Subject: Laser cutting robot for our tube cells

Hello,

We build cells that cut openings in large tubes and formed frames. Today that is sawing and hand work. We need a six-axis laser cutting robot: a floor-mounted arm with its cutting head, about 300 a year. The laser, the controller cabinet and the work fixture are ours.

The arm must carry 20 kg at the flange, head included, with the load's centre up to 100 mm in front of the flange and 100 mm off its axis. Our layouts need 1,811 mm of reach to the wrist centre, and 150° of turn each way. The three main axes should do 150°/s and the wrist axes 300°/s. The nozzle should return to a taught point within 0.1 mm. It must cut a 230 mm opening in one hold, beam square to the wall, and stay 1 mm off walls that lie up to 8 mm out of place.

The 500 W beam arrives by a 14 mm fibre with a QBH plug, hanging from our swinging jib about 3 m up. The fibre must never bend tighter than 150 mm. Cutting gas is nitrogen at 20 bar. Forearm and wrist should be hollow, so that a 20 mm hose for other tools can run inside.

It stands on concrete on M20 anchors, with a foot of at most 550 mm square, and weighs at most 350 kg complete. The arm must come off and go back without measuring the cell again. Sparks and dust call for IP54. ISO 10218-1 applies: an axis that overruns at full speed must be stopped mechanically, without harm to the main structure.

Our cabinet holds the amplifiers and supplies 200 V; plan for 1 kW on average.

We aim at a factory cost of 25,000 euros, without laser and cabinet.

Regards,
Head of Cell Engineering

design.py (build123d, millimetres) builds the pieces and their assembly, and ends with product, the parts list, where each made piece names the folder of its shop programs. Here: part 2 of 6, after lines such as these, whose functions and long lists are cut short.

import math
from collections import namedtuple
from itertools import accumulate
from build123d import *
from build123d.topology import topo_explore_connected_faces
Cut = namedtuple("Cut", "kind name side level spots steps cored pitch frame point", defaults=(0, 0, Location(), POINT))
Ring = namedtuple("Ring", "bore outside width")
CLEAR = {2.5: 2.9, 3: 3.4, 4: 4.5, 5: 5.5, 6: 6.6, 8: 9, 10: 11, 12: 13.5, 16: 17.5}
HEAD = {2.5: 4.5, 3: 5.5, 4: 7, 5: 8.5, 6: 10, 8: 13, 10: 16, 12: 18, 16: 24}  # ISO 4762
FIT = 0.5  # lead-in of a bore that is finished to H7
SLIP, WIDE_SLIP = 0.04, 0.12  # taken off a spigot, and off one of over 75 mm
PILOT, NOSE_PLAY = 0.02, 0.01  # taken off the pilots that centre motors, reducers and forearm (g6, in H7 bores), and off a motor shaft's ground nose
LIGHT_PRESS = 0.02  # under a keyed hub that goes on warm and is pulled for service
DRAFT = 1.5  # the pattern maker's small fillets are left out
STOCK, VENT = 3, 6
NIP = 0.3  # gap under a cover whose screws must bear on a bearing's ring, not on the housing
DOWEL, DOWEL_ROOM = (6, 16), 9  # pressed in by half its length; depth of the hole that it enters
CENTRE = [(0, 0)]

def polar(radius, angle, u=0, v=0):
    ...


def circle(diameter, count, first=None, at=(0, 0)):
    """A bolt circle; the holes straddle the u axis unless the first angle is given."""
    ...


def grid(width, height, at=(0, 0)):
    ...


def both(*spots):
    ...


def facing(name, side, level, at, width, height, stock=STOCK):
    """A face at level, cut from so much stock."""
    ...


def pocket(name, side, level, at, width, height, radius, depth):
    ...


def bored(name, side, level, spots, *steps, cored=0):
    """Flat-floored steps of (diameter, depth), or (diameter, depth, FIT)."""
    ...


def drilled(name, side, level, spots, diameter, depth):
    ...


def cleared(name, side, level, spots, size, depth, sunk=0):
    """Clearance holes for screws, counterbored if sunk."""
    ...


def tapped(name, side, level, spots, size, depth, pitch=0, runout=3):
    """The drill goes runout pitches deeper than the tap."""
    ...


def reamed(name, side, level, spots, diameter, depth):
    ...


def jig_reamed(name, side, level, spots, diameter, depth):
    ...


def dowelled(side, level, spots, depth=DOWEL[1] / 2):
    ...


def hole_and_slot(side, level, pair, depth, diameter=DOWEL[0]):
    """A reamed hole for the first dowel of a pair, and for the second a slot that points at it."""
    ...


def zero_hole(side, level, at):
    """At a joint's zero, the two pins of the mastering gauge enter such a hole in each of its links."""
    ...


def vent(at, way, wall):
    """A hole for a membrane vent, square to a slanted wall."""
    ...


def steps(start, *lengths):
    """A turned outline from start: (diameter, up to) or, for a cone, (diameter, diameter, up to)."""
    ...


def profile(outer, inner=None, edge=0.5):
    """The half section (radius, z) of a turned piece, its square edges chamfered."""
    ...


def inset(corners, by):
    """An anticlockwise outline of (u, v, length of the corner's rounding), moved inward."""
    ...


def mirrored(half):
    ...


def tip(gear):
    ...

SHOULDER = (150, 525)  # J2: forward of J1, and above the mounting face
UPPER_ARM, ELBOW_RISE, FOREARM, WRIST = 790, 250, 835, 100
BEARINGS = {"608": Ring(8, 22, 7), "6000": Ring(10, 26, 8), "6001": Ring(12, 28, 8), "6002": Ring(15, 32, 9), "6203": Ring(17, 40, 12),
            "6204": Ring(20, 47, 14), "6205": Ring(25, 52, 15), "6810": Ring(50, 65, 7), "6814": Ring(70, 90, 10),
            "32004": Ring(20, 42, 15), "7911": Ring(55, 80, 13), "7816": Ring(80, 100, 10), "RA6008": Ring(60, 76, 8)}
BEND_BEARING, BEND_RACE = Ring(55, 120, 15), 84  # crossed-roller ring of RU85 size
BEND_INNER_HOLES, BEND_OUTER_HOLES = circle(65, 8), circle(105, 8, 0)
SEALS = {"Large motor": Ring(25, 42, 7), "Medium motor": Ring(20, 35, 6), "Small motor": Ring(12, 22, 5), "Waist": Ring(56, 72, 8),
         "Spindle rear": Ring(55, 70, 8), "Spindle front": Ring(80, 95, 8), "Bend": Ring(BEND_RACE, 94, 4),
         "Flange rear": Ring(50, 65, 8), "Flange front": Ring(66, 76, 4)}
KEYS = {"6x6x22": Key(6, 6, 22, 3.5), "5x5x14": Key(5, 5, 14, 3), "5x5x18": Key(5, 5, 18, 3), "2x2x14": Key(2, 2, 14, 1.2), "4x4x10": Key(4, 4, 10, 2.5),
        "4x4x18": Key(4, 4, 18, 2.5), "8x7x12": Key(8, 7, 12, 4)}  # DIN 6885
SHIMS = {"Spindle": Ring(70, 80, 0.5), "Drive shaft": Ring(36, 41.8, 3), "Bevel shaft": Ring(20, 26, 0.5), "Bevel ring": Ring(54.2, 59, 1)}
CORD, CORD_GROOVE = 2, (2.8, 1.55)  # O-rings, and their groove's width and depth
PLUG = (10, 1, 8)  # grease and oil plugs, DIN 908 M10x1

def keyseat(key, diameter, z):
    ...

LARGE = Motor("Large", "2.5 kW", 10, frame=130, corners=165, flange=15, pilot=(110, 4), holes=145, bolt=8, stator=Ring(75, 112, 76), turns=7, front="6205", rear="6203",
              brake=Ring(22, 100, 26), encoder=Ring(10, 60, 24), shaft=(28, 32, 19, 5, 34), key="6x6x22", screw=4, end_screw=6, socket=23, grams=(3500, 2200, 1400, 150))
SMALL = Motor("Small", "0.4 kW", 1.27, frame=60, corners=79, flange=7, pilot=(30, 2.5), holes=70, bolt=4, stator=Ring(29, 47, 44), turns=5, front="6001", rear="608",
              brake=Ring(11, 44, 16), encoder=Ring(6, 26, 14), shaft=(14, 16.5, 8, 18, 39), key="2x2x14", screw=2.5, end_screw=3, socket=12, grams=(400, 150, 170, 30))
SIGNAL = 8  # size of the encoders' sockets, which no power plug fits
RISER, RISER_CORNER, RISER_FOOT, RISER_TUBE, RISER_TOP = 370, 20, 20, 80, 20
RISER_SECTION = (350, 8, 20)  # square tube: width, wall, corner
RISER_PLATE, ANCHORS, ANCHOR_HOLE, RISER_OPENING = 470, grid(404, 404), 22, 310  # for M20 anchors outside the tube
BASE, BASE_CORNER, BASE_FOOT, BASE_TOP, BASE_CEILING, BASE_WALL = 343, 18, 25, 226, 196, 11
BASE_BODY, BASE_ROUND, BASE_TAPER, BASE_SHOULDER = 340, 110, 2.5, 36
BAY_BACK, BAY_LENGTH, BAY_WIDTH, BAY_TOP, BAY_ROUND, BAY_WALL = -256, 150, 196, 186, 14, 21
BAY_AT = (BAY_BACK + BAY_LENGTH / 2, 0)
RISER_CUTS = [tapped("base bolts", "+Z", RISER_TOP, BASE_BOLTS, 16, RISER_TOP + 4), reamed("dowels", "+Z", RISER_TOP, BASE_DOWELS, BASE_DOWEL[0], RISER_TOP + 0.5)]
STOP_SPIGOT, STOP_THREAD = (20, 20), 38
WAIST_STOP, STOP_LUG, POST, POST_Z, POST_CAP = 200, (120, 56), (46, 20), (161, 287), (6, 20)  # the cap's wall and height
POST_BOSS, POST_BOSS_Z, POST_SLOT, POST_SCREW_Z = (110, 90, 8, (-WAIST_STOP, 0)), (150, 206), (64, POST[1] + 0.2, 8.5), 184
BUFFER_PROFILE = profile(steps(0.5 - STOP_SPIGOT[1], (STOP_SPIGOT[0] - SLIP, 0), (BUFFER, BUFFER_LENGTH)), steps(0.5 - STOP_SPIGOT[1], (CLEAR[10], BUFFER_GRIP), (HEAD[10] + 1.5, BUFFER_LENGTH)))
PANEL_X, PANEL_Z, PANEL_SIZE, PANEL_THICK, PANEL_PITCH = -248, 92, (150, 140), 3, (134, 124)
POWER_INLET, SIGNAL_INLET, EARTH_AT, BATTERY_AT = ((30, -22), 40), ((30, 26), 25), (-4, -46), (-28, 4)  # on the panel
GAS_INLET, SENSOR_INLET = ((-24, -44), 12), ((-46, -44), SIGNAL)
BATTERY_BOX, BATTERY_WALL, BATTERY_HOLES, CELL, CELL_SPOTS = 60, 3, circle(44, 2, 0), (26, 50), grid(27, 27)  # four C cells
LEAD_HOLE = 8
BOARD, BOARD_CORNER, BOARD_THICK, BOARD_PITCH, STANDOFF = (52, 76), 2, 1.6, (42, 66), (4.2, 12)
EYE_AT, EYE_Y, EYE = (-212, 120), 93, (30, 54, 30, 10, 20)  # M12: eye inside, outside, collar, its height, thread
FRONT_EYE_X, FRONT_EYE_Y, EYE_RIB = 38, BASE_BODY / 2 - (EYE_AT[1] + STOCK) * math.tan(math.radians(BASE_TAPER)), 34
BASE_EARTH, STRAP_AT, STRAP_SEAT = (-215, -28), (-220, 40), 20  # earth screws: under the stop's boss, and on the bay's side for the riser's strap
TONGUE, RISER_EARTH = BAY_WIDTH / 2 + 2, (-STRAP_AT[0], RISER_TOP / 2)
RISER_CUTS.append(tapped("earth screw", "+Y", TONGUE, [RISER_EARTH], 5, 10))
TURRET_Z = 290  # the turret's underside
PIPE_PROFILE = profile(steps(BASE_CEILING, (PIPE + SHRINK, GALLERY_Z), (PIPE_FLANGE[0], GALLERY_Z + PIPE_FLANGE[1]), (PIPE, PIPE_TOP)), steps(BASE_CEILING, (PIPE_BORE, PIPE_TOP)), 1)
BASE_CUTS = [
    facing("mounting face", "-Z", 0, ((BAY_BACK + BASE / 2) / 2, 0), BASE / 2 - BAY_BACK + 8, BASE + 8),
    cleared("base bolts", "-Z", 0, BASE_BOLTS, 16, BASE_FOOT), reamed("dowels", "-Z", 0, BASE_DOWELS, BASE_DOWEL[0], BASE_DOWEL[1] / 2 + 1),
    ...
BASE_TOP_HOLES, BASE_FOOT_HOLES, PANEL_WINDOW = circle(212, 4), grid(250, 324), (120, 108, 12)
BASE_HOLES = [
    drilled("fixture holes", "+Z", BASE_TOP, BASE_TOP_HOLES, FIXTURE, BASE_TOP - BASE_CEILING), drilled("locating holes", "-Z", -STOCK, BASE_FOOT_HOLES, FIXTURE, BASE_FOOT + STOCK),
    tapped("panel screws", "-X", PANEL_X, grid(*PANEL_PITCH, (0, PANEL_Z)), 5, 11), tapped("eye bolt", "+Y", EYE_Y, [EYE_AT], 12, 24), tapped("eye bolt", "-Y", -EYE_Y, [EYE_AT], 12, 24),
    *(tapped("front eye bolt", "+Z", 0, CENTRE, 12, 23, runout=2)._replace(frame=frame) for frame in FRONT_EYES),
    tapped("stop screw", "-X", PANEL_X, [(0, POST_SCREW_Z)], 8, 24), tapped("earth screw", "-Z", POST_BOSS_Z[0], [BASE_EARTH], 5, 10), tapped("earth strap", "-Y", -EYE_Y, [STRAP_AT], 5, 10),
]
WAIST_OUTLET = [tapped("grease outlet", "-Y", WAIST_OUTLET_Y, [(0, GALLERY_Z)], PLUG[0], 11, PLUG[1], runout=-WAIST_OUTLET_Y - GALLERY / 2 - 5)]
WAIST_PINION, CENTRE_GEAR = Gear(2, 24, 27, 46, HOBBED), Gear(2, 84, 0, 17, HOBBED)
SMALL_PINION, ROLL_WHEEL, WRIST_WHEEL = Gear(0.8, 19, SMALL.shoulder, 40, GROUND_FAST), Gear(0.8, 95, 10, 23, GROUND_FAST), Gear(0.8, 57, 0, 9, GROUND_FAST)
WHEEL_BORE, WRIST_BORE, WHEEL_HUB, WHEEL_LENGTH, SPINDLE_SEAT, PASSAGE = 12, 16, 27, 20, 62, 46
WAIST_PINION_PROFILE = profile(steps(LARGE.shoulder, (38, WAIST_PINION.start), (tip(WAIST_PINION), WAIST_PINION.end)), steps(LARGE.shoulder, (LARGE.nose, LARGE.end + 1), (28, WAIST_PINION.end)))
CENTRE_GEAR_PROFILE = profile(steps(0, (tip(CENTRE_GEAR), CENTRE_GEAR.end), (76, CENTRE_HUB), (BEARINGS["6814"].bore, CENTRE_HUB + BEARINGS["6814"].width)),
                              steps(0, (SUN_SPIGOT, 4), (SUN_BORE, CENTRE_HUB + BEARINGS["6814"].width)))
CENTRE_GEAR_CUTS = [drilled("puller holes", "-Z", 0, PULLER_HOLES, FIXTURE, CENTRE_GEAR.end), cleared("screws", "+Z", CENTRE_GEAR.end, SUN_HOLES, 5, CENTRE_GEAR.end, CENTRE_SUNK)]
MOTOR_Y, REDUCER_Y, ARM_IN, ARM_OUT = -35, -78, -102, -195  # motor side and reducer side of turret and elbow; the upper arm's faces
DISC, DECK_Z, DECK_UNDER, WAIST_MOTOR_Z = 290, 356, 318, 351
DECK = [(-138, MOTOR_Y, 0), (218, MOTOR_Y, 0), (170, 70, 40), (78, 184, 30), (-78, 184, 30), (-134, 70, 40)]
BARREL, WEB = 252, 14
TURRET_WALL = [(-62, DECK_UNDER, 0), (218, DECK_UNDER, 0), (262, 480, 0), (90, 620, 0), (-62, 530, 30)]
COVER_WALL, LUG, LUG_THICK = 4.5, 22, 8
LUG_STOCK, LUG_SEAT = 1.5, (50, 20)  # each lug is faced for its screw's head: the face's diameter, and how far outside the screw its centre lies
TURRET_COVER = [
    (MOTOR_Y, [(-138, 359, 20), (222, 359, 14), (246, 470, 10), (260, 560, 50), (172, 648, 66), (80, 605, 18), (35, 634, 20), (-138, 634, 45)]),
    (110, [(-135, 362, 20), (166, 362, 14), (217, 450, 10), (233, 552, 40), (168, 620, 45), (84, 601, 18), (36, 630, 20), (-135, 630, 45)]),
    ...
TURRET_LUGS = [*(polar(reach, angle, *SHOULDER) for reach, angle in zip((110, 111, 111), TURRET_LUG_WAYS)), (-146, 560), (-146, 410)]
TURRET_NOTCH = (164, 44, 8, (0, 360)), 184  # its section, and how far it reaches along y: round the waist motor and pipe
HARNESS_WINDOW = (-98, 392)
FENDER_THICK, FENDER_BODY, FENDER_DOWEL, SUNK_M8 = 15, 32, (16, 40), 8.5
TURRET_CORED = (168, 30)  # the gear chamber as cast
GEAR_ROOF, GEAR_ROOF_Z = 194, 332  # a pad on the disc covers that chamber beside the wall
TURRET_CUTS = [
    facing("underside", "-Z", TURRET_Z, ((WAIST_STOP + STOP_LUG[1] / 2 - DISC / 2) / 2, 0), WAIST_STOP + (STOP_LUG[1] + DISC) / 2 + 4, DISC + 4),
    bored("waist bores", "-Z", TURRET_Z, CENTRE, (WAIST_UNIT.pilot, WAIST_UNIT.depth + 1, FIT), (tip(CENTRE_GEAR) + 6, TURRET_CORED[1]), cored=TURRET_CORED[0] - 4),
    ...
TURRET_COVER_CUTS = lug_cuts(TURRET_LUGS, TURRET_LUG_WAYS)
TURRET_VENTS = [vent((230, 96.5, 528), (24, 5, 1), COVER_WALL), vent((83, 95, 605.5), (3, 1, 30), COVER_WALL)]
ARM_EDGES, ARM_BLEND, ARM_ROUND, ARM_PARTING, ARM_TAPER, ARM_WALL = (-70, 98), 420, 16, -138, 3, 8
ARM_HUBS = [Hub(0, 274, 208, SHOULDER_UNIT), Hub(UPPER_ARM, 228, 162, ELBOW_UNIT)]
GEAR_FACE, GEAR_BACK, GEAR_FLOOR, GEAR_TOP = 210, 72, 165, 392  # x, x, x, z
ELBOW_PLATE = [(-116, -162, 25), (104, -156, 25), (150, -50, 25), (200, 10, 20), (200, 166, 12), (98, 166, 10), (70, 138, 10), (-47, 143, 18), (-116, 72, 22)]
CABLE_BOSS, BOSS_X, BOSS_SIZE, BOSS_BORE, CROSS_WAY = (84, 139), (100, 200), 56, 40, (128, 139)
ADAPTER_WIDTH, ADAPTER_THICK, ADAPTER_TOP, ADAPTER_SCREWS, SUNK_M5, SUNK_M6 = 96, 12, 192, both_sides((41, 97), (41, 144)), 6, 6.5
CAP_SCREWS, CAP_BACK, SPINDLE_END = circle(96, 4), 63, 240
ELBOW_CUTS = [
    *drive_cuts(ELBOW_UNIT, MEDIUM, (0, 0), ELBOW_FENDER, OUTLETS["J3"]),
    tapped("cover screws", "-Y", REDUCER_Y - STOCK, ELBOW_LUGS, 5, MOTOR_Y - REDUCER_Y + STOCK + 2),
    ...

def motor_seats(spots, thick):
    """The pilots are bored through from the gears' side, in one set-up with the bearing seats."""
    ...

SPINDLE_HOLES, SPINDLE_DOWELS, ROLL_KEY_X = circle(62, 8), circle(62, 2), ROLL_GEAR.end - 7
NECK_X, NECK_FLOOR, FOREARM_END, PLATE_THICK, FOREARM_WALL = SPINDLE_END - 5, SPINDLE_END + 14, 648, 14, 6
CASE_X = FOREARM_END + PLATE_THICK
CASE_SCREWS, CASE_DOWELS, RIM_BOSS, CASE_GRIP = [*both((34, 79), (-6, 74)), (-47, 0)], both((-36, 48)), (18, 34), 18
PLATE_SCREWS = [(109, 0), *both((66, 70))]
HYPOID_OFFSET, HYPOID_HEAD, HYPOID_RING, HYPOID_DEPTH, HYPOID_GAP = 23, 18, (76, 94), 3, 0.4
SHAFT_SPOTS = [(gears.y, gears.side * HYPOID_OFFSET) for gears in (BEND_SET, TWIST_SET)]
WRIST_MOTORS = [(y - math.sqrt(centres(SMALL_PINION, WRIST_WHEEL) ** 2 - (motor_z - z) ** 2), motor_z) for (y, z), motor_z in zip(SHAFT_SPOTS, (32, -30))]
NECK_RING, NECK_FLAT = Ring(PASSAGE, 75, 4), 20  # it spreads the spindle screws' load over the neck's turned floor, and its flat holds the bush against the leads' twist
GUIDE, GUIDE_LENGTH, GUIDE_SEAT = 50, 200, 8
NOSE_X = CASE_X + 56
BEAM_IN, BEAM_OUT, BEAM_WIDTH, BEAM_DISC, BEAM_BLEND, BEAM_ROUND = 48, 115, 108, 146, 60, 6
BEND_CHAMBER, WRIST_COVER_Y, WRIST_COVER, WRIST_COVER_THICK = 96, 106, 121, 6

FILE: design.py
CASE_ROOMS = [((40, 80, 16, (80, 0)), 736), *(((50, 26, 10, (6, z)), CASE_X + 26) for z in (-43, 43))]  # section, and end along x
WHEEL_X, SHAFT_END, SHAFT_BODY, SHAFT_COLLAR, TAIL_FLOAT = CASE_X + 6, 773, 19.8, 25, 0.5
SHAFT_BEARING, TAIL_BEARING, BEND_SHIM = BEARINGS["32004"], BEARINGS["6000"], Ring(BEND_CHAMBER, BEND_BEARING.outside - 0.5, 0.5)
# Two taper roller bearings, face to face on a collar just behind its teeth, locate each hypoid pinion; its tail bearing floats.
# The keeper clamps the cups solid on a steel shim, so no aluminium lies in the preload's path
SHAFT_COLLAR_X = SHAFT_END - SHAFT_BEARING.width - SHIMS["Drive shaft"].width
SHAFT_SEATS = SHAFT_COLLAR_X - SHAFT_BEARING.width, SHAFT_END - SHAFT_BEARING.width
KEEPER_ROOM, KEEPER_AT, KEEPER_THICK, KEEPER_SCREWS = (47, 92, 8.5), (80, 0), 6, [(98, 1), *both((63.5, 39.5))]
KEEPER_FLOOR = SHAFT_SEATS[0] + NIP
KEEPER_THREADS = [tapped("keeper screws", "-X", KEEPER_FLOOR, KEEPER_SCREWS, 5, 16)]
FOREARM_CUTS = [
    facing("joint face", "+X", FOREARM_END, (30, 0), 184, 188),
    tapped("wrist unit screws", "+X", FOREARM_END, CASE_SCREWS, 6, 16), *hole_and_slot("+X", FOREARM_END, CASE_DOWELS, DOWEL_ROOM),
    facing("neck face", "-X", NECK_X, (0, 0), 108, 108),
    bored("spindle seat", "-X", NECK_X, CENTRE, (BEARINGS["7816"].bore - 2, SPINDLE_END - NECK_X, FIT), (PASSAGE, NECK_FLOOR - NECK_X + 1), cored=PASSAGE - 2 * STOCK),
    cleared("spindle screws", "-X", SPINDLE_END, SPINDLE_HOLES, 6, NECK_FLOOR - SPINDLE_END), jig_reamed("dowels", "-X", SPINDLE_END, SPINDLE_DOWELS, DOWEL[0], DOWEL[1] / 2),
    bored("pressure ring seat", "-X", NECK_FLOOR, CENTRE, (NECK_RING.outside + 1, STOCK + 1)),
]
WRIST_MOTOR_SCREWS = [(u + a, v + b) for u, v in WRIST_MOTORS for a, b in SMALL.holes if a < 0 or b * v > 0]  # three each: the fourth would meet a bearing
MOTOR_PLATE_CUTS = [
    bored("bearing seats", "+Z", PLATE_THICK, SHAFT_SPOTS, (TAIL_BEARING.outside, TAIL_BEARING.width + TAIL_FLOAT, FIT)),
    *hole_and_slot("+Z", PLATE_THICK, CASE_DOWELS, PLATE_THICK + 0.5), cleared("wrist unit screws", "+Z", PLATE_THICK, CASE_SCREWS, 6, PLATE_THICK),
    motor_seats(WRIST_MOTORS, PLATE_THICK)[0], tapped("motor screws", "-Z", 0, WRIST_MOTOR_SCREWS, SMALL.bolt, PLATE_THICK + 2),
    bored("guide tube seat", "-Z", 0, CENTRE, (GUIDE + 0.1, GUIDE_SEAT, FIT), (PASSAGE, PLATE_THICK + 0.5)), cleared("plate screws", "-Z", 0, PLATE_SCREWS, 5, PLATE_THICK, SUNK_M5),
]
BEND_AXIS = (FOREARM, 0)
CASE_PORTS = [(706, 0)]  # oil goes in at the wrist cover, through the hypoid sets and their bearings, and out by the spur gears
WRIST_CASE_CUTS = [
    facing("joint face", "-X", CASE_X, (30, 0), 184, 188, 6),
    bored("wheel pockets", "-X", CASE_X, SHAFT_SPOTS, (tip(WRIST_WHEEL) + 3.8, WHEEL_X + WHEEL_LENGTH + 2 - CASE_X)),
    bored("pinion pockets", "-X", CASE_X, WRIST_MOTORS, (22, 33)),
    pocket("room for the keeper", "-X", CASE_X, KEEPER_AT, *KEEPER_ROOM, KEEPER_FLOOR - CASE_X),
    Cut("plunge", "shaft bores", "-X", WHEEL_X + WHEEL_LENGTH + 2, SHAFT_SPOTS, ((SHAFT_BEARING.outside, SHAFT_END - WHEEL_X - WHEEL_LENGTH - 2, FIT), (34, SHAFT_END - WHEEL_X - WHEEL_LENGTH + 1), (HYPOID_HEAD + 2, 112))),
    bored("passage", "-X", CASE_X, CENTRE, (PASSAGE, 62), cored=PASSAGE - 2 * STOCK),
    tapped("plate screws", "-X", CASE_X, PLATE_SCREWS, 5, 14), drilled("knock-out holes", "-X", CASE_X, CASE_DOWELS, 5, 44),
    reamed("dowels", "-X", CASE_X, CASE_DOWELS, 6, 8), cleared("wrist unit screws", "-X", CASE_X, CASE_SCREWS, 6, CASE_GRIP),
    Cut("plunge", "screw seats", "+X", CASE_X + 60, CASE_SCREWS, ((26, 60 - CASE_GRIP),)),
    Cut("plunge", "plug seat", "+X", CASE_X + 60, CENTRE, ((PASSAGE + 4, CASE_X + 60 - NOSE_X),)),
    pocket("inner face", "-Y", BEAM_IN - STOCK, (FOREARM - 12, 0), 190, BEAM_DISC + 24, 12, STOCK),
    bored("bend bearing seat", "-Y", BEAM_IN, [BEND_AXIS], (BEND_BEARING.outside, BEND_BEARING.width + BEND_SHIM.width, FIT), (BEND_CHAMBER, WRIST_COVER_Y - BEAM_IN + 1, FIT), cored=BEND_CHAMBER - 16),
    bored("cover seat", "+Y", BEAM_OUT, [BEND_AXIS], (WRIST_COVER + 1, BEAM_OUT - WRIST_COVER_Y), cored=BEND_CHAMBER - 16),
    cleared("bearing screws", "+Y", WRIST_COVER_Y, [(u + FOREARM, v) for u, v in BEND_OUTER_HOLES], 5, WRIST_COVER_Y - BEAM_IN - BEND_BEARING.width),
    tapped("oil outlet", "+Y", BEAM_OUT, CASE_PORTS, PLUG[0], 15, PLUG[1]),
]
WRIST_COVER_TOP = WRIST_COVER_Y + 12
WRIST_COVER_PROFILE = profile(steps(WRIST_COVER_Y - 2, (BEND_CHAMBER - WIDE_SLIP, WRIST_COVER_Y), (WRIST_COVER, WRIST_COVER_Y + WRIST_COVER_THICK), (88, 70, WRIST_COVER_TOP)))
WRIST_COVER_CUTS = [cleared("screws", "+Z", WRIST_COVER_Y + WRIST_COVER_THICK, BEND_OUTER_HOLES, 5, WRIST_COVER_THICK), tapped("oil plug", "-Z", WRIST_COVER_Y - 2, CENTRE, PLUG[0], 16, PLUG[1])]
BEVEL_MODULE, BEVEL_PINION, BEVEL_RING, BEVEL_FACE = 2, 20, 34, 7
# The bevel shaft runs in two taper roller bearings, back to back; its end screw clamps hub, shims, inner rings and spacer solid
CARTRIDGE_Y, CARTRIDGE_TOP, CARTRIDGE_NECK, BEVEL_END, TWIST_BACK = (40, 66), 80, 50, 94, 103
CARTRIDGE_SEATS = CARTRIDGE_Y[0], CARTRIDGE_TOP - SHAFT_BEARING.width
# The eight screws clamp hypoid ring, cartridge flange and bend bearing in one row; the cartridge's end stands clear of its seat's floor
BEND_TOP, CARTRIDGE_FLANGE, BEND_RING_WEB = BEAM_IN + BEND_BEARING.width, 76, 3
SPLINE, SPLINES = Ring(16, 19.9, 4), 6  # ISO 14, 6 x 16 x 20, tight on its flanks
CARTRIDGE_PROFILE = profile(steps(CARTRIDGE_Y[0], (BEND_BEARING.bore - PILOT, BEND_TOP), (CARTRIDGE_FLANGE - PILOT, CARTRIDGE_Y[1]), (CARTRIDGE_NECK, CARTRIDGE_TOP)),
                            steps(CARTRIDGE_Y[0], (SHAFT_BEARING.outside, CARTRIDGE_Y[0] + SHAFT_BEARING.width), (36, CARTRIDGE_SEATS[1]), (SHAFT_BEARING.outside, CARTRIDGE_TOP)))
CARTRIDGE_CUTS = [cleared("screws", "+Z", CARTRIDGE_Y[1], BEND_INNER_HOLES, 5, CARTRIDGE_Y[1] - BEND_TOP)]
SPACER_Y = CARTRIDGE_Y[0] + SHAFT_BEARING.width, CARTRIDGE_SEATS[1]
BEVEL_SPACER_PROFILE = profile(steps(SPACER_Y[0], (SHIMS["Bevel shaft"].outside, SPACER_Y[1])), steps(SPACER_Y[0], (SHAFT_BEARING.bore + 0.2, SPACER_Y[1])), 0.3)

# ---------------------------------------------------------------- wrist and flange
WRIST_BARREL, WRIST_X, WRIST_BOSS, WRIST_CORED = 92, (-44, 90), 84, 46
TWIST_BEARING = BEARINGS["RA6008"]
RETAINER_SPIGOT = 3  # it presses the bearing's split outer ring onto its shoulder
TWIST_BEARING_END = WRIST_X[1] - RETAINER_SPIGOT
TWIST_BEARING_X = TWIST_BEARING_END - TWIST_BEARING.width
FLANGE_TAIL, FLANGE_TAIL_X = BEARINGS["6810"], -34  # a second bearing behind the bevel mesh
RETAINER_THICK, RETAINER_SCREWS = 6, circle(84, 6)
BEVEL_SEAT, BEVEL_SEAT_X, BEVEL_SHOULDER, BEVEL_HUB = 54, (34, 56), 58.7, 68  # a split puller grips the hub's back, outside the shim
RING_NUT, NUT_PITCH, NUT_NOSE, THREAD_CREST = Ring(60, 70, 7), 1, 65, 0.06  # the bearing slides over the thread's crests
FLANGE_HOLES, FLANGE_DOWEL = circle(56, 8), [(0, 28)]
WRIST_PORTS, WRIST_PORT_Y = [(-12, 0), (64, 0)], -44.5  # the bevel pair's oil goes in behind it and out before it
WRIST_CUTS = [
    facing("front face", "+X", WRIST_X[1], (0, 0), WRIST_BARREL + 4, WRIST_BARREL + 4, STOCK + 1),
    bored("twist bearing seat", "+X", WRIST_X[1], CENTRE, (TWIST_BEARING.outside, WRIST_X[1] - TWIST_BEARING_X, FIT), (72, 78), cored=WRIST_CORED),
    tapped("retainer screws", "+X", WRIST_X[1], RETAINER_SCREWS, 3, 8),
    facing("rear face", "-X", WRIST_X[0], (0, 0), WRIST_BARREL + 4, WRIST_BARREL + 4, STOCK + 1),
    bored("rear bearing and seal seat", "-X", WRIST_X[0], CENTRE, (FLANGE_TAIL.outside, FLANGE_TAIL_X + FLANGE_TAIL.width - WRIST_X[0], FIT), (60, 57), cored=WRIST_CORED),
    facing("bend face", "+Y", BEAM_IN, (0, 0), WRIST_BOSS + 4, WRIST_BOSS + 4),
    bored("cartridge seat", "+Y", BEAM_IN, CENTRE, (BEND_BEARING.bore, BEAM_IN - CARTRIDGE_Y[0] + 0.5, FIT), (48, 38)),
    tapped("bend bearing screws", "+Y", BEAM_IN, BEND_INNER_HOLES, 5, 10.2, runout=1.75),
    bored("oil plug seats", "-Y", -WRIST_BARREL / 2, WRIST_PORTS, (16, WRIST_BARREL / 2 + WRIST_PORT_Y)), tapped("oil ports", "-Y", WRIST_PORT_Y, WRIST_PORTS, PLUG[0], 17, PLUG[1]),
]
FLANGE_PROFILE = profile(steps(WRIST_X[0] - 1, (SEALS["Flange rear"].bore, BEVEL_SEAT_X[0]), (BEVEL_SEAT + LIGHT_PRESS, BEVEL_SEAT_X[1]), (BEVEL_SHOULDER, TWIST_BEARING_X - RING_NUT.width - 1),
                               (RING_NUT.bore - THREAD_CREST, TWIST_BEARING_X + 1.7), (RING_NUT.bore - THREAD_CREST, TWIST_BEARING.bore, TWIST_BEARING_X + 2),
                               (TWIST_BEARING.bore, TWIST_BEARING_END), (NUT_NOSE, WRIST_X[1] + 1), (SEALS["Flange front"].bore, WRIST)),
                         steps(WRIST_X[0] - 1, (PASSAGE, WRIST)))
FLANGE_CUTS = [tapped("tool screws", "+Z", WRIST, FLANGE_HOLES, 4, 6), reamed("tool dowel", "+Z", WRIST, FLANGE_DOWEL, 4, 5), keyseat("4x4x18", BEVEL_SEAT + LIGHT_PRESS, sum(BEVEL_SEAT_X) / 2)]
RETAINER_PROFILE = profile(steps(TWIST_BEARING_END, (TWIST_BEARING.outside - SLIP, WRIST_X[1] + NIP), (WRIST_BARREL, WRIST_X[1] + RETAINER_THICK)),
                           steps(TWIST_BEARING_END, (70, WRIST_X[1] + 2), (SEALS["Flange front"].outside, WRIST_X[1] + RETAINER_THICK)), 0.3)
RETAINER_CUTS = [cleared("screws", "+Z", WRIST_X[1] + RETAINER_THICK, RETAINER_SCREWS, 3, RETAINER_THICK)]

# ---------------------------------------------------------------- cutting head: x out of the flange, the beam toward -z
TOOL_BLOCK, TOOL_SPIGOT, TOOL_SUNK, TOOL_SCREWS = (68, 110, 22), 3, 7, [(12, z) for z in (-42, 42)]
TOOL_DOWELS, SLIDE_DOWELS, CARRIAGE_DOWELS, BODY_DOWELS = both((12, 28)), [(116, -100), (116, 200)], [(101, -60), (101, 36)], [(18, -72), (18, -152)]
BACK_Y, BACK_THICK = -TOOL_BLOCK[0] / 2, 8
BACK_PLATE = [(1, -136, 10), (226, -150, 14), (222, -40, 30), (200, 165, 20), (170, 250, 14), (56, 240, 14), (52, 62, 30), (1, 56, 14)]
BACK_WINDOWS = [(128, z) for z in (-44, 44, 132)], 72
SLIDE_X, SLIDE_Z, SLIDE_TOP, SLIDE_SCREWS = (56, 176), (-130, 232), 26, grid(84, 300, (116, 50))
SLIDE_MOTOR = ((214, 218), 92, 68)
CARRIAGE, CARRIAGE_AT, CARRIAGE_TOP, CARRIAGE_SCREWS, CARRIAGE_FOOT = (84, 130), (108, -10), 35, grid(50, 110, (101, -12)), 14
HEAD_PLATE, HEAD_PLATE_THICK = [(2, -220, 10), (44, -220, 8), (60, -166, 6), (136, -166, 8), (136, 150, 12), (170, 200, 8), (170, 228, 4), (62, 228, 4), (62, 86, 12), (2, 86, 8)], 12
HEAD_POCKETS = [((27, -67), 40, 246), ((101, -12), 50, 70), ((99, 145), 50, 110)]  # in its back
HEAD_Y = CARRIAGE_TOP + HEAD_PLATE_THICK
BRACKET_HEIGHT, BRACKET_WIDTH, BRACKET_FOOT, BRACKET_HOLES = 50, 16, 8, (58, 76)
BEAM = (86, HEAD_Y + BRACKET_HEIGHT)
BODY_WIDTH, BODY_Z, BODY_CORNER, BODY_SCREWS = 88, (-160, -62), 10, grid(60, 70, (0, -117))
BODY_GRIP = 50  # under the heads of the screws that hold the head from its front
OPTIC, LENS_THICK, GLASS_THICK, APERTURE = 28, 5, 4, 25  # the glass bears 20 bar at 23 MPa
LENS_CELL, CELL_THREAD, CELL_RING, CELL_SCREW = Ring(24, 32, 15), (29, 0.5), 2.5, 11.5  # each lens is locked in its cell by a screwed ring
BARREL_THREAD, THREAD_LENGTH, SPIGOT, SPIGOT_LENGTH = (36, 1.5), 12, 33, 13
# A dowel clocks the barrel; two cone-point screws bear on the upper edges of holes in its pilot, and so draw it up against the body
BARREL_PILOT, DRAW_SCREW, DRAW_Z, DRAW_HOLE, DRAW_OFFSET = 36, (6, 25, 2.25), -153.5, 5, 0.3  # the screw's size, length and point
DRAW_TIP = (BARREL_PILOT - PILOT + DRAW_SCREW[0] - DRAW_HOLE) / 2 + DRAW_OFFSET - DRAW_SCREW[2]
BARREL_DOWEL, *BARREL_WELLS = circle(57, 8, 67.5)
# Four screws from the floors of the barrel's lightening wells clock the cone and clamp it on its O-ring
WELL, CONE_SCREWS, CONE_PILOT = (19, 94), grid(57, 22), (30, 4)
# The collimator holds the fibre's face at the focus of its lens, behind the cover glass
COLLIMATOR_TOP, FIBRE_THREAD, FIBRE_SOCKET = -42, (24, 1.5), (34, 20, 20)  # QBH socket: diameter, height, thread length
FIBRE_NOSE, FIBRE_PLUG, NIPPLE, NIPPLES = (16, 17), ((30, 95), (16, 125)), (5, 10), circle(23, 2)  # the QBH plug's diameters and lengths
FIBRE_PLUG_Z = COLLIMATOR_TOP + FIBRE_SOCKET[1]
BARREL_END, RING_END, CONE_END, CERAMIC_END, NOZZLE_END = -295, -306, -414, -424, -472
CERAMIC_THREAD, NOZZLE_THREAD, TIP_THREAD = (24, 1.5), (14, 1), 9
GAS_Z, CONE_TOP, KNOB_Z = RING_END - 10, 72, -98
DRAWER, DRAWER_Z = (44, 14, 62), -122
# Two fine screws shift the collimating cell 1 mm each way against spring plungers, and so the spot 2 mm in the nozzle
# A disc spring, drawn free, holds the cell up with 28 N; a plunger's 35 N overcome its 11 N of friction and the other plunger's 13 N
LENS_SPRING, LENS_SPRING_ROOM, LENS_SQUEEZE = Ring(26.6, 31.4, 0.3), 0.5, 0.2
COLLIMATING_Z, CENTRING_Z, CENTRING_THREAD, PLUNGER = BODY_Z[0] + SPIGOT_LENGTH + LENS_SPRING_ROOM, -140, (6, 0.5), (20, 3)
CENTRING_SIDES = {"+X": BODY_WIDTH / 2, "+Y": BODY_WIDTH / 2, "-X": -BODY_WIDTH / 2, "-Y": -BRACKET_HEIGHT}
# The focusing cell slides 5 mm each way in the barrel; a screw through the slider clamps it
FOCUSING_Z, FOCUS_TRAVEL, FOCUS_SLOT, FOCUS_SLIDER, FOCUS_FLAT = -277, 5, 8, (14, 30, 5), -42
FOCUS_AT = (0, FOCUSING_Z + CELL_SCREW)
# The glass that takes the spatter lies in a sealed drawer under the focusing lens
GLASS_DRAWER, GLASS_WAY, GLASS_KNOB_Z, GAS_SEAL, GLASS_SEAL, GLASS_GROOVE = (46, 12), 22, -272, 34, (24, 1.5), (2.1, 1.15)
# Its PTFE face seal is captive in a dovetail, stands 0.2 proud, and rides up 15 degree ramps on the sensor ring
DOVETAIL, SEAL_PROUD, RAMP = (2.4, 3, 1.35), 0.2, (1.9, 0.5)  # the dovetail's mouth, floor and depth
DRAWER_PLAY = 0.12  # between the drawer and the sensor ring
GLASS_Z = BARREL_END + 1 + CELL_RING
RING_SCREWS, RING_DOWELS, RING_SUNK = grid(60, 44), circle(70, 2, 0), 4.5
CELL_ROOM = 34.5, COLLIMATING_Z + LENS_CELL.width - BODY_Z[0]
TOOL_BLOCK_CUTS = [reamed("dowel", "-Z", 0, FLANGE_DOWEL, 4, 6), cleared("flange screws", "+Z", TOOL_BLOCK[2], FLANGE_HOLES, 4, TOOL_BLOCK[2], TOOL_SUNK),
                   bored("passage", "+Z", TOOL_BLOCK[2], CENTRE, (PASSAGE - 6, TOOL_BLOCK[2] + TOOL_SPIGOT + 0.5)), tapped("back plate screws", "-X", BACK_Y, [(z, x) for x, z in TOOL_SCREWS], 8, 18),
                   dowelled("-X", BACK_Y, [(z, x) for x, z in TOOL_DOWELS])]
BACK_PLATE_CUTS = [cut for pair in (TOOL_DOWELS, SLIDE_DOWELS) for cut in hole_and_slot("+Z", BACK_THICK, pair, BACK_THICK + 0.5)]
BODY_CUTS = [
    tapped("collimator thread", "+Z", BODY_Z[1], CENTRE, BARREL_THREAD[0], THREAD_LENGTH + 3, BARREL_THREAD[1], runout=9),
    bored("barrel seat", "-Z", BODY_Z[0], CENTRE, (BARREL_PILOT, SPIGOT_LENGTH + 0.5, FIT), CELL_ROOM), reamed("barrel dowel", "-Z", BODY_Z[0], [BARREL_DOWEL], 4, 6),
    *(tapped("draw screw", side, CENTRING_SIDES[side], [(0, DRAW_Z)], DRAW_SCREW[0], abs(CENTRING_SIDES[side]) - BARREL_PILOT / 2 + 3) for side in ("+Y", "-Y")),
    drilled("beam way", "+Z", BODY_Z[1] - CELL_ROOM[1], CENTRE, APERTURE, 42),
    cleared("plate screws", "-Y", -BRACKET_HEIGHT, BODY_SCREWS, 5, BODY_GRIP + 1), *hole_and_slot("-Y", -BRACKET_HEIGHT, BODY_DOWELS, DOWEL_ROOM),
    Cut("plunge", "screw seats", "+Y", BODY_WIDTH / 2, BODY_SCREWS, ((HEAD[5] + 1, BODY_WIDTH / 2 + BRACKET_HEIGHT - BODY_GRIP),)),
    *(tapped("centring", side, level, [(0, CENTRING_Z)], CENTRING_THREAD[0], abs(level) - LENS_CELL.outside / 2 + 1, CENTRING_THREAD[1]) for side, level in CENTRING_SIDES.items()),
    pocket("drawer slot", "+Y", BODY_WIDTH / 2, (0, DRAWER_Z), DRAWER[0], DRAWER[1], DRAWER[1] / 2, DRAWER[2]),
    tapped("drawer screw", "+Y", BODY_WIDTH / 2, [(0, KNOB_Z)], 5, 12),
]
COLLIMATOR_PROFILE = profile(steps(BODY_Z[1] - SPIGOT_LENGTH, (SPIGOT, BODY_Z[1] - THREAD_LENGTH), (BARREL_THREAD[0], BODY_Z[1]), (70, BODY_Z[1] + 10), (70, 52, COLLIMATOR_TOP)),
                             steps(BODY_Z[1] - SPIGOT_LENGTH, (FIBRE_THREAD[0] - FIBRE_THREAD[1], COLLIMATOR_TOP)))
COLLIMATOR_CUTS = [Cut("tap", "fibre socket", "+Z", COLLIMATOR_TOP, CENTRE, ((FIBRE_THREAD[0], FIBRE_SOCKET[2]),), 0, FIBRE_THREAD[1])]

BARREL_PROFILE = profile(steps(BARREL_END, (BODY_WIDTH, BODY_Z[0] - 8), (BODY_WIDTH, 78, BODY_Z[0]), (BARREL_PILOT - PILOT, BODY_Z[0] + SPIGOT_LENGTH)),
                         steps(BARREL_END, (LENS_CELL.outside, FOCUSING_Z + LENS_CELL.width + FOCUS_TRAVEL), (APERTURE, BODY_Z[0] + SPIGOT_LENGTH)))
BARREL_CUTS = [
    pocket("drawer way", "-Z", BARREL_END, (0, -BODY_WIDTH / 4), GLASS_DRAWER[0], GLASS_DRAWER[0] + BODY_WIDTH / 2, 7, GLASS_DRAWER[1]),
    tapped("ring screws", "-Z", BARREL_END, RING_SCREWS, 4, 11), reamed("dowels", "-Z", BARREL_END, RING_DOWELS, 4, 5),
    tapped("drawer screw", "-Y", -BODY_WIDTH / 2, [(0, GLASS_KNOB_Z)], 5, 12),
    pocket("slider seat", "-X", -BODY_WIDTH / 2, FOCUS_AT, FOCUS_SLIDER[0] + 0.5, FOCUS_SLIDER[1] + 2 * FOCUS_TRAVEL, 4, BODY_WIDTH / 2 + FOCUS_FLAT),
    pocket("focus slot", "-X", FOCUS_FLAT, FOCUS_AT, FOCUS_SLOT, FOCUS_SLOT + 2 * FOCUS_TRAVEL, FOCUS_SLOT / 2, 1 - FOCUS_FLAT - LENS_CELL.outside / 2),
    Cut("plunge", "lightening wells", "+Z", BODY_Z[0], BARREL_WELLS, (WELL,)), reamed("dowel", "+Z", BODY_Z[0], [BARREL_DOWEL], 4, 5),
    cleared("cone screws", "-Z", BARREL_END, CONE_SCREWS, 5, BODY_Z[0] - WELL[1] - BARREL_END),
]
DRAW_HOLES = [jig_reamed("draw hole", side, way * BARREL_PILOT / 2, [(0, DRAW_Z - DRAW_OFFSET)], DRAW_HOLE, 3) for side, way in (("+Y", 1), ("-Y", -1))]
SENSOR_RING = BODY_WIDTH - 2
SENSOR_RING_PROFILE = profile(steps(RING_END, (SENSOR_RING, BARREL_END - RAMP[1]), (SENSOR_RING, SENSOR_RING - 2 * RAMP[0], BARREL_END)),
                              steps(RING_END, (GAS_SEAL + 2 * CORD, RING_END + CORD_GROOVE[1]), (CONE_PILOT[0], RING_END + CONE_PILOT[1] + 0.5),
                                    (GLASS_WAY, BARREL_END - RAMP[1]), (GLASS_WAY, GLASS_WAY + 2 * RAMP[0], BARREL_END)), 0.3)
SENSOR_RING_CUTS = [cleared("screws", "-Z", RING_END, RING_SCREWS, 4, BARREL_END - RING_END, RING_SUNK), cleared("cone screws", "-Z", RING_END, CONE_SCREWS, 5, BARREL_END - RING_END),
                    *hole_and_slot("+Z", BARREL_END, RING_DOWELS, 6, diameter=4)]
CONE_PROFILE = profile(steps(CONE_END, (44, CONE_TOP, RING_END - 20), (CONE_TOP, RING_END), (CONE_PILOT[0] - PILOT, RING_END + CONE_PILOT[1])),
                       steps(CONE_END, (CERAMIC_THREAD[0] - CERAMIC_THREAD[1], RING_END + CONE_PILOT[1])))
PORT_X = CONE_TOP / 2 - 1.5
CONE_CUTS = [Cut("tap", "insulator thread", "-Z", CONE_END, CENTRE, ((CERAMIC_THREAD[0], TIP_THREAD + 3),), 0, CERAMIC_THREAD[1]),
             bored("gas union seat", "+X", CONE_TOP / 2, [(0, GAS_Z)], (16, 1.5)), tapped("gas inlet", "+X", PORT_X, [(0, GAS_Z)], 10, 23, 1),
             bored("sensor socket seat", "-Y", -CONE_TOP / 2, [(0, GAS_Z)], (16, 1.5)), tapped("sensor socket", "-Y", -PORT_X, [(0, GAS_Z)], SIGNAL, 8, 1)]
# The sensor's wire runs in the cone's wall, away from beam and gas, to a contact ring outside the insulator's seal; its way is drilled from both ends
WIRE_FOOT, WIRE_TILT, WIRE_WAY = 17.5, 4, (5, 56)
ON_WIRE = Pos(0, -WIRE_FOOT, CONE_END) * Rot(WIRE_TILT, 0, 0)
CONE_HOLES = [tapped("screws", "+Z", RING_END, CONE_SCREWS, 5, 10),
              *(drilled("wire way", side, level, CENTRE, *WIRE_WAY)._replace(frame=ON_WIRE) for side, level in (("-Z", -0.5), ("+Z", RING_END - CONE_END + 1)))]
NOZZLE_PROFILE = profile(steps(NOZZLE_END, (7, 32, CERAMIC_END - 5), (32, CERAMIC_END), (NOZZLE_THREAD[0], CERAMIC_END + TIP_THREAD)))
NOZZLE_CUTS = [drilled("throat", "+Z", CERAMIC_END + TIP_THREAD, CENTRE, 8, 47), drilled("orifice", "-Z", NOZZLE_END, CENTRE, 2, 10)]

# ---------------------------------------------------------------- mastering: holes in neighbouring links that are parallel, and in one plane with their joint's axis, at its zero
ZERO_HOLES = {
    "base": [zero_hole("-Y", -162.5, (0, 176))],
    "turret": [zero_hole("-Y", -DISC / 2, (0, 310)), zero_hole("+X", SHOULDER[0] + BARREL / 2, (-64, SHOULDER[1]))],
    "upper arm": [zero_hole("+X", ARM_HUBS[0].outside / 2, (-128, 0)), zero_hole("-X", -ARM_HUBS[1].outside / 2, (-128, UPPER_ARM))],
    "elbow": [zero_hole("-X", ELBOW_PLATE[0][0], (-56, 0)), zero_hole("+Z", GEAR_TOP, (100, 0))],
    "forearm": [zero_hole("+Z", 49.5, (247, 0))],
    "wrist case": [zero_hole("+Z", BEAM_DISC / 2 - 1, (FOREARM, 70))],
    "wrist": [zero_hole("+Z", WRIST_BARREL / 2, (0, 0))],
    "tool block": [zero_hole("+Y", TOOL_BLOCK[1] / 2, (0, TOOL_BLOCK[2] / 2))],
}

# ---------------------------------------------------------------- energy chain, on a path in the elbow's frame
LINK_PITCH, LINK_RING, LINK_KNOBS, LINK_SKIRT, LINK_WINDOW = 48, Ring(66, 73, 34), (82, 22, 24), Ring(59, 64, 14), 17
LINK_FORK, LINK_CHEEK, LINK_PIN = (14, 22), 10, 6
CHAIN_RADIUS, CHAMBER = 180, 21  # least radius of the chain's axis, for a fibre that bears 150 mm; radius at which the lines lie
LINK_LIMIT = 2 * math.degrees(math.asin(LINK_PITCH / 2 / CHAIN_RADIUS))  # that a joint bends from straight
# Six lugs on each end of a link, between the windows, meet those of the next link at that radius, whichever way the joint bends
LINK_STOP = LINK_RING.outside / 2 * math.tan(math.radians(LINK_LIMIT / 2))  # from a pivot to the lugs' faces
# The chain ends in a swivel 90 mm above the fibre's plug; a hollow sleeve of three rings goes on over the plug, and unclips to reach it
FREE_LINKS, TAIL_LINKS, TAIL_BEND, SLEEVE_RINGS, SLEEVE_Z = 32, 3, 7, 3, 72
CHAIN_START, CHAIN_HEADING, CHAIN_END_Z = (112, 62, GEAR_TOP + BRACKET_HEIGHT), 25, SLEEVE_Z + SLEEVE_RINGS * LINK_PITCH
CHAIN_PATH = [(174, 93, 434), (248, 134, 393), (308, 166, 316), (351, 173, 232), (410, 190, 163), (484, 236, 125), (558, 294, 133), (614, 350, 185), (638, 389, 268),
              (629, 396, 361), (605, 361, 446), (601, 295, 515), (614, 225, 578), (656, 155, 621), (727, 92, 629), (809, 52, 595)]
BRACKET_SPOTS = [polar(reach, CHAIN_HEADING - 90, *CHAIN_START[:2]) for reach in BRACKET_HOLES]
ELBOW_CUTS.append(tapped("chain bracket", "+Z", GEAR_TOP, BRACKET_SPOTS, 6, 12))
LEAD_AT, LEAD_Y = (424, -14), 112  # where the slide's lead leaves the forearm
FOREARM_CUTS.append(bored("grommet", "+Y", LEAD_Y + 4, [LEAD_AT], (20, 4), (12, 12)))
DRAIN_AT, DRAIN_Y, FOREARM_VENT = (632, -24), 117, vent((509, 104, -51.5), (0, 5, -6), FOREARM_WALL)
FOREARM_CUTS += [bored("drain plug seat", "+Y", DRAIN_Y + 2, [DRAIN_AT], (18, 2)), tapped("drain plug", "+Y", DRAIN_Y, [DRAIN_AT], PLUG[0], PLUG[2] + 1, PLUG[1])]


# ================================================================ features
def seat(side, level, u=0, v=0):
    """A place on the face that looks toward side, with z pointing out of it."""
    k, point, normal = "XYZ".index(side[1]), [u, v], [0, 0, 0]
    point.insert(k, level)
    normal[k] = int(side[0] + "1")
    return Plane(point, x_dir=(0, 1, 0) if k == 0 else (1, 0, 0), z_dir=normal).location


def seats(side, level, spots):
    return [seat(side, level, *spot) for spot in spots]


def mouths(cut):
    return [cut.frame * place for place in seats(cut.side, cut.level, cut.spots)]


def across(axis, level):
    """The sketch plane square to an axis, with the other two axes as u and v."""
    return {"X": Plane.YZ.offset(level), "Y": Plane.XZ.offset(-level), "Z": Plane.XY.offset(level)}[axis]


def rounded(corners):
    """A face within (u, v, rounding): each corner is an arc that starts so far before it."""
    points, edges, ends = [Vector(u, v) for u, v, _ in corners], [], []
    for a, b, c, (_, _, length) in zip(points[-1:] + points, points, points[1:] + points[:1], corners):
        ends.append((b + (a - b).normalized() * length, b - a, b + (c - b).normalized() * length))
    for (start, way, end), (following, _, _) in zip(ends, ends[1:] + ends[:1]):
        edges += [Edge.make_tangent_arc(start, way, end)] if (end - start).length else []
        edges.append(Edge.make_line(end, following))
    return Face(Wire(edges))


def oblong(width, height, radius, at=(0, 0)):
    with BuildSketch() as sketch:
        with Locations(at):
            if not radius:
                Rectangle(width, height)
            elif width == height == 2 * radius:
                Circle(radius)
            elif 2 * radius == min(width, height):
                SlotOverall(max(width, height), 2 * radius, rotation=90 * (height > width))
            else:
                RectangleRounded(width, height, radius)
    return sketch.face()


def dot(diameter, at=(0, 0)):
    return oblong(diameter, diameter, diameter / 2, at)


def prism(face, axis, start, end, taper=0, edge=0, mode=Mode.ADD):
    """Extrudes a face along an axis, with draft, and rounds the edge of its far end."""
    face, way = across(axis, start) * face, seat("+" + axis, end - start).position
    with BuildPart() as block:
        extrude(face if face.normal_at().dot(way) > 0 else -face, way.length, taper=taper)
        if edge:
            fillet(block.faces().sort_by(Axis((0, 0, 0), way))[-1].edges(), edge)
    add(block.part, mode=mode)


def blend(radius, body):
    """Rounds the inside corners that the last feature made on a casting."""
    def hollow(edge):
        a, b = (Face(face).normal_at(edge @ 0.5) for face in topo_explore_connected_faces(edge, body.part))
        return a.dot(b) < 0.99 and body.part.is_inside(edge @ 0.5 + (a - b).normalized() / 4)

    fillet(body.edges(Select.NEW).filter_by(hollow), radius)


def turn(points, places=(Location(),), mode=Mode.ADD):
    """Revolves a half section about z at each place."""
    round_body = revolve(Face(Wire.make_polygon([(radius, 0, z) for radius, z in points])), Axis.Z, mode=Mode.PRIVATE)
    with Locations(*places):
        add(round_body, mode=mode)


def tube(bore, outside, start, end, edge=0):
    return profile(steps(start, (outside, end)), steps(start, (bore, end)) if bore else None, edge)


def machine(cuts):
    """Cuts the faces, pockets, bores and holes of a table."""
    for cut in cuts:
        if cut.kind in ("face", "pocket"):
            *size, depth = cut.steps[0]
            prism(oblong(*size, cut.spots[0]), cut.side[1], cut.level, cut.level - int(cut.side[0] + "1") * depth, mode=Mode.SUBTRACT)
            continue
        points, top = [(0, 0)], 0
        for diameter, depth, *lead in cut.steps:
            radius = diameter / 2
            points += [(radius + lead[0], -top), (radius, -top - lead[0])] if lead else [(radius, -top)]
            points.append((radius, -depth))
            top = depth
        point = 0 if cut.kind in ("bore", "plunge") or diameter > 25 else radius / math.tan(math.radians(cut.point / 2))
        turn(points + [(0, -top - point)], mouths(cut), Mode.SUBTRACT)


def skin(stations, axis, ease=14, count=26):
    """A smooth solid through outlines at stations along an axis: straight between them, eased over each."""
    rows = [[level, *(value for corner in corners for value in corner)] for level, corners in stations]
    run = [0, *accumulate(math.hypot(b[0] - a[0], max(abs(q - p) for p, q in zip(a[1:], b[1:]))) for a, b in zip(rows, rows[1:]))]
    rates = [[(q - p) / (t - s) for p, q in zip(a, b)] for a, b, s, t in zip(rows, rows[1:], run, run[1:])]
    sections = []
    for k in range(count):
        s = run[-1] * k / (count - 1)
        row = [value + rate * s for value, rate in zip(rows[0], rates[0])]
        for knee, before, after in zip(run[1:], rates, rates[1:]):
            half = min(ease, run[-1] - knee)
            past = max(s - knee, 0) if abs(s - knee) >= half else (s - knee + half) ** 2 / (4 * half)
            row = [value + (q - p) * past for value, p, q in zip(row, before, after)]
        sections.append(across(axis, round(row[0], 6)) * rounded(list(zip(row[1::3], row[2::3], row[3::3]))))
    with BuildPart() as body:
        loft(sections)
    return body.part


def half_tooth(module, teeth, radius, thinned):
    """Half the angle that a 20 degree involute tooth takes at a radius."""
    pressure = math.radians(20)
    roll = math.acos(min(module * teeth / 2 * math.cos(pressure) / radius, 1))
    return math.degrees((math.pi / 2 - thinned) / teeth + math.tan(pressure) - pressure - math.tan(roll) + roll)


def cut_teeth(gear):
    """Involute teeth, the first centred on +x."""
    module, teeth = gear[:2]
    root, outside = module * (teeth / 2 - 1.25), module * (teeth / 2 + 1.1)
    foot = max(root, module * teeth / 2 * math.cos(math.radians(20)))
    radii = [foot + (outside - foot) * share for share in (0, 0.45, 1)]
    flank, edges = lambda tooth, way, radius: polar(radius, tooth * 360 / teeth + way * half_tooth(module, teeth, radius, gear.thinned)), []
    for k in range(teeth):
        floor = list(dict.fromkeys((flank(k, 1, foot), flank(k, 1, root), flank(k + 1, -1, root), flank(k + 1, -1, foot))))
        edges += [Edge.make_three_point_arc(*(flank(k, -1, radius) for radius in radii)), Edge.make_line(flank(k, -1, outside), flank(k, 1, outside)),
                  Edge.make_three_point_arc(*(flank(k, 1, radius) for radius in radii[::-1])), *map(Edge.make_line, floor, floor[1:])]
    gaps = across("Z", gear.start) * Face(Wire.make_circle(outside + module), [Wire(edges)])
    extrude(gaps, gear.end - gear.start, dir=(0, 0, 1), mode=Mode.SUBTRACT)


def keyway_reach(key, bore):
    return round(bore / 2 + KEYS[key].height - KEYS[key].sunk + 0.2, 2)


def cut_keyway(key, bore, start, end):
    reach = keyway_reach(key, bore)
    prism(oblong(reach, KEYS[key].width, 0, (reach / 2, 0)), "Z", start, end, mode=Mode.SUBTRACT)


def make_turned(points, cuts=()):
    with BuildPart() as piece:
        turn(points)
        machine(cuts)
    return piece.part


def make_plate(outline, thick, holes=(), cuts=()):
    """A flat piece; holes are (spots, diameter)."""
    with BuildPart() as piece:
        with BuildSketch():
            add(outline)
            for spots, diameter in holes:
                with Locations(*spots):
                    Circle(diameter / 2, mode=Mode.SUBTRACT)
        extrude(amount=thick)
        machine(cuts)
    return piece.part


def make_gear(points, gear, key=None, bore=0, cuts=()):
    with BuildPart() as piece:
        turn(points)
        if key:
            cut_keyway(key, bore, min(z for _, z in points), max(z for _, z in points))
        machine(cuts)
        cut_teeth(gear)
    return piece.part


def make_casting(body, cuts, room=None):
    with BuildPart() as piece:
        add(body)
        if room:
            add(room, mode=Mode.SUBTRACT)
        machine(cuts)
    return piece.part


# ================================================================ riser and base
def make_riser_foot():
    return make_plate(oblong(RISER_PLATE, RISER_PLATE, RISER_CORNER), RISER_FOOT, [(ANCHORS, ANCHOR_HOLE), (CENTRE, RISER_OPENING)])


def make_riser_tube():
    width, wall, corner = RISER_SECTION
    with BuildPart() as piece:
        with BuildSketch():
            RectangleRounded(width, width, corner)
            RectangleRounded(width - 2 * wall, width - 2 * wall, corner - wall, mode=Mode.SUBTRACT)
        extrude(amount=RISER_TUBE)
    return piece.part


def make_riser_top(cuts=RISER_CUTS):
    """It shuts the base from below, and its tongue the connector bay."""
    edge = RISER / 2
    return make_plate(rounded(mirrored([(x, y, RISER_CORNER) for x, y in ((-BAY_BACK, TONGUE), (edge, TONGUE), (edge, edge), (-edge, edge))])), RISER_TOP, cuts=cuts)


def cast_base():
    with BuildPart() as casting:
        prism(oblong(BASE_BODY, BASE_BODY, BASE_ROUND), "Z", -STOCK, BASE_TOP, BASE_TAPER, BASE_SHOULDER)
        prism(oblong(BAY_LENGTH, BAY_WIDTH, BAY_ROUND + 6, BAY_AT), "Z", -STOCK, BAY_TOP, DRAFT, BAY_ROUND)
        blend(BAY_ROUND, casting)
        prism(oblong(BASE, BASE, BASE_CORNER), "Z", -STOCK, BASE_FOOT, DRAFT, 3)
        prism(oblong(*POST_BOSS), "Z", BAY_TOP - BAY_ROUND, POST_BOSS_Z[1], DRAFT, 3)
        prism(oblong(BAY_WIDTH, 2 * BASE_TOP, 0), "X", BAY_BACK - 1, PANEL_X, mode=Mode.SUBTRACT)
        for way in (1, -1):
            prism(dot(EYE[2] + 4, EYE_AT), "Y", way * EYE_Y, way * BAY_WIDTH / 2, mode=Mode.SUBTRACT)
        prism(dot(STRAP_SEAT, STRAP_AT), "Y", -EYE_Y, -BAY_WIDTH / 2, mode=Mode.SUBTRACT)
    return casting.part


def base_room():
    with BuildPart() as room:
        prism(oblong(BASE_BODY - 2 * BASE_WALL, BASE_BODY - 2 * BASE_WALL, BASE_ROUND - BASE_WALL), "Z", -STOCK, BASE_CEILING, BASE_TAPER, BAY_ROUND)
        prism(oblong(BAY_LENGTH - 2 * BAY_WALL, BAY_WIDTH - 2 * BAY_WALL, BAY_ROUND, BAY_AT), "Z", -STOCK, BAY_TOP - BASE_WALL, DRAFT, 6)
        prism(oblong(*PANEL_WINDOW, (0, PANEL_Z)), "X", PANEL_X, BAY_AT[0])
        prism(oblong(*POST_BOSS), "Z", BASE_CEILING, POST_BOSS_Z[0], DRAFT, 3, Mode.SUBTRACT)
        for way in (1, -1):
            prism(oblong(EYE_RIB, 2 * EYE_RIB + 4, EYE_RIB / 2, (FRONT_EYE_X, way * FRONT_EYE_Y)), "Z", BASE_CEILING + 1, EYE_AT[1] - EYE_RIB / 2, DRAFT, 3, Mode.SUBTRACT)
    return room.part


def make_base():
    return make_casting(cast_base(), BASE_CUTS + BASE_HOLES + WAIST_OUTLET + ZERO_HOLES["base"], base_room())


PANEL_CUTS = [tapped("battery box", "+Z", PANEL_THICK, [(u + BATTERY_AT[0], v + BATTERY_AT[1]) for u, v in BATTERY_HOLES], 3, PANEL_THICK + 1),
              tapped("earth stud", "+Z", PANEL_THICK, [EARTH_AT], 5, PANEL_THICK + 2), tapped("sensor socket", "+Z", PANEL_THICK, [SENSOR_INLET[0]], SIGNAL, PANEL_THICK + 2, 1),
              drilled("standoffs", "+Z", PANEL_THICK, grid(*BOARD_PITCH, BATTERY_AT), STANDOFF[0], PANEL_THICK)]


def make_panel(cuts=PANEL_CUTS):
    holes = [(grid(*PANEL_PITCH), CLEAR[5]), ([BATTERY_AT], LEAD_HOLE), *(([at], size + 0.4) for at, size in (POWER_INLET, SIGNAL_INLET, GAS_INLET))]
    return make_plate(oblong(*PANEL_SIZE, 6), PANEL_THICK, holes, cuts)


def make_board():
    return make_plate(oblong(*BOARD, BOARD_CORNER), BOARD_THICK, [(grid(*BOARD_PITCH), 3.2)])


def make_cable_pipe():
    return make_turned(PIPE_PROFILE)


def make_stop():
    return make_turned(BUFFER_PROFILE)


def make_stop_post():
    return make_plate(oblong(*POST, 0), POST_Z[1] - POST_Z[0])


def fender_cuts(fender):
    return [reamed("dowels", "+Z", FENDER_THICK, fender.dowels, FENDER_DOWEL[0], FENDER_THICK + 0.5), cleared("screw", "+Z", FENDER_THICK, fender.screw, 8, FENDER_THICK, SUNK_M8)]


def make_fender(fender, machined=True):
    with BuildSketch() as outline:
        for (first, last), width in ((fender.rings, fender.neck), (fender.dowels, FENDER_BODY)):
            SlotArc(Edge.make_three_point_arc(first, *fender.screw, last), width)
        with Locations(*fender.rings):
            Circle(fender.ring / 2)
    return make_plate(outline.face(), FENDER_THICK, [(fender.rings, fender.ring - 2 * fender.wall)], fender_cuts(fender) * machined)


# ================================================================ turret
def cast_turret():
    fall = math.tan(math.radians(1)) * DISC
    with BuildSketch() as wall:
        add(rounded(TURRET_WALL))
        add(dot(BARREL, SHOULDER))
    rim = TURRET_COVER[0][1]
    web = rounded([(rim[0][0], DECK_UNDER, 0), (SHOULDER[0], DECK_UNDER, 0), (SHOULDER[0], rim[-3][1], 0), *rim[-3:]])
    with BuildPart() as casting:
        prism(dot(DISC), "Z", DECK_UNDER + 8, TURRET_Z - STOCK, edge=8)
        prism(dot(GEAR_ROOF), "Z", DECK_UNDER, GEAR_ROOF_Z, edge=3)
        prism(rounded(DECK), "Z", DECK_UNDER, DECK_Z)
        prism(oblong(*STOP_LUG, STOP_LUG[1] / 2, (WAIST_STOP + (STOP_LUG[1] - STOP_LUG[0]) / 2, 0)), "Z", TURRET_Z - STOCK, TURRET_Z + STOP_THREAD + 11)
        prism(rounded([(MOTOR_Y, DECK_Z, 0), (MOTOR_Y + DISC, DECK_Z - fall, 0), (MOTOR_Y + DISC, DECK_Z + 1, 0), (MOTOR_Y, DECK_Z + 1, 0)]), "X", -DISC, DISC, mode=Mode.SUBTRACT)
        prism(wall.face(), "Y", MOTOR_Y, REDUCER_Y - STOCK, DRAFT)
        for face in (web, *(dot(LUG, lug) for lug in TURRET_LUGS[3:])):
            prism(face, "Y", MOTOR_Y, MOTOR_Y - WEB, DRAFT)
        prism(dot(BOSS_BORE + 0.5, HARNESS_WINDOW), "Y", MOTOR_Y - WEB, MOTOR_Y, 3, mode=Mode.SUBTRACT)
        prism(dot(TURRET_CORED[0]), "Z", TURRET_Z - STOCK, TURRET_Z + TURRET_CORED[1], DRAFT, 4, Mode.SUBTRACT)
    return casting.part


def make_turret():
    return make_casting(cast_turret(), TURRET_CUTS + ZERO_HOLES["turret"])


def cast_hood(stations, lugs):
    with BuildPart() as casting:
        add(skin(stations, "Y"))
        for lug in lugs:
            prism(dot(LUG, lug), "Y", MOTOR_Y, MOTOR_Y + LUG_THICK + LUG_STOCK, 3)
    return casting.part


def hood_room(stations, notch):
    """A cover's hollow, open at its first station."""
    shares = [(0.3, 0.85 + 0.08 * k) for k in range(len(stations) - 2)] + [(0.6, 0.9), (1.1, 0.4)]  # of the wall, along y and inward
    with BuildPart() as room:
        add(skin([(level - along * COVER_WALL, inset(corners, inward * COVER_WALL)) for (level, corners), (along, inward) in zip(stations, shares)], "Y"))
        prism(oblong(*notch[0]), "Y", MOTOR_Y, notch[1], DRAFT)
    return room.part


def make_turret_cover():
    return make_casting(cast_hood(TURRET_COVER, TURRET_LUGS), TURRET_COVER_CUTS + TURRET_VENTS, hood_room(TURRET_COVER, TURRET_NOTCH))


def make_centre_gear():
    return make_gear(CENTRE_GEAR_PROFILE, CENTRE_GEAR, cuts=CENTRE_GEAR_CUTS)


def make_waist_pinion():
    return make_gear(WAIST_PINION_PROFILE, WAIST_PINION, LARGE.key, LARGE.nose)


# ================================================================ upper arm
def arm_outline(less=0):
    with BuildSketch() as outline:
        with Locations((sum(ARM_EDGES) / 2, UPPER_ARM / 2)):
            Rectangle(ARM_EDGES[1] - ARM_EDGES[0] - 2 * less, UPPER_ARM)
        for hub in ARM_HUBS:
            with Locations(Pos(0, hub.z) * Rot(0, 0, -90 if hub.z else 90)):
                Circle(hub.outside / 2 - less)
        fillet(outline.edges().filter_by(GeomType.LINE).vertices(), ARM_BLEND + less)
    return outline.face()
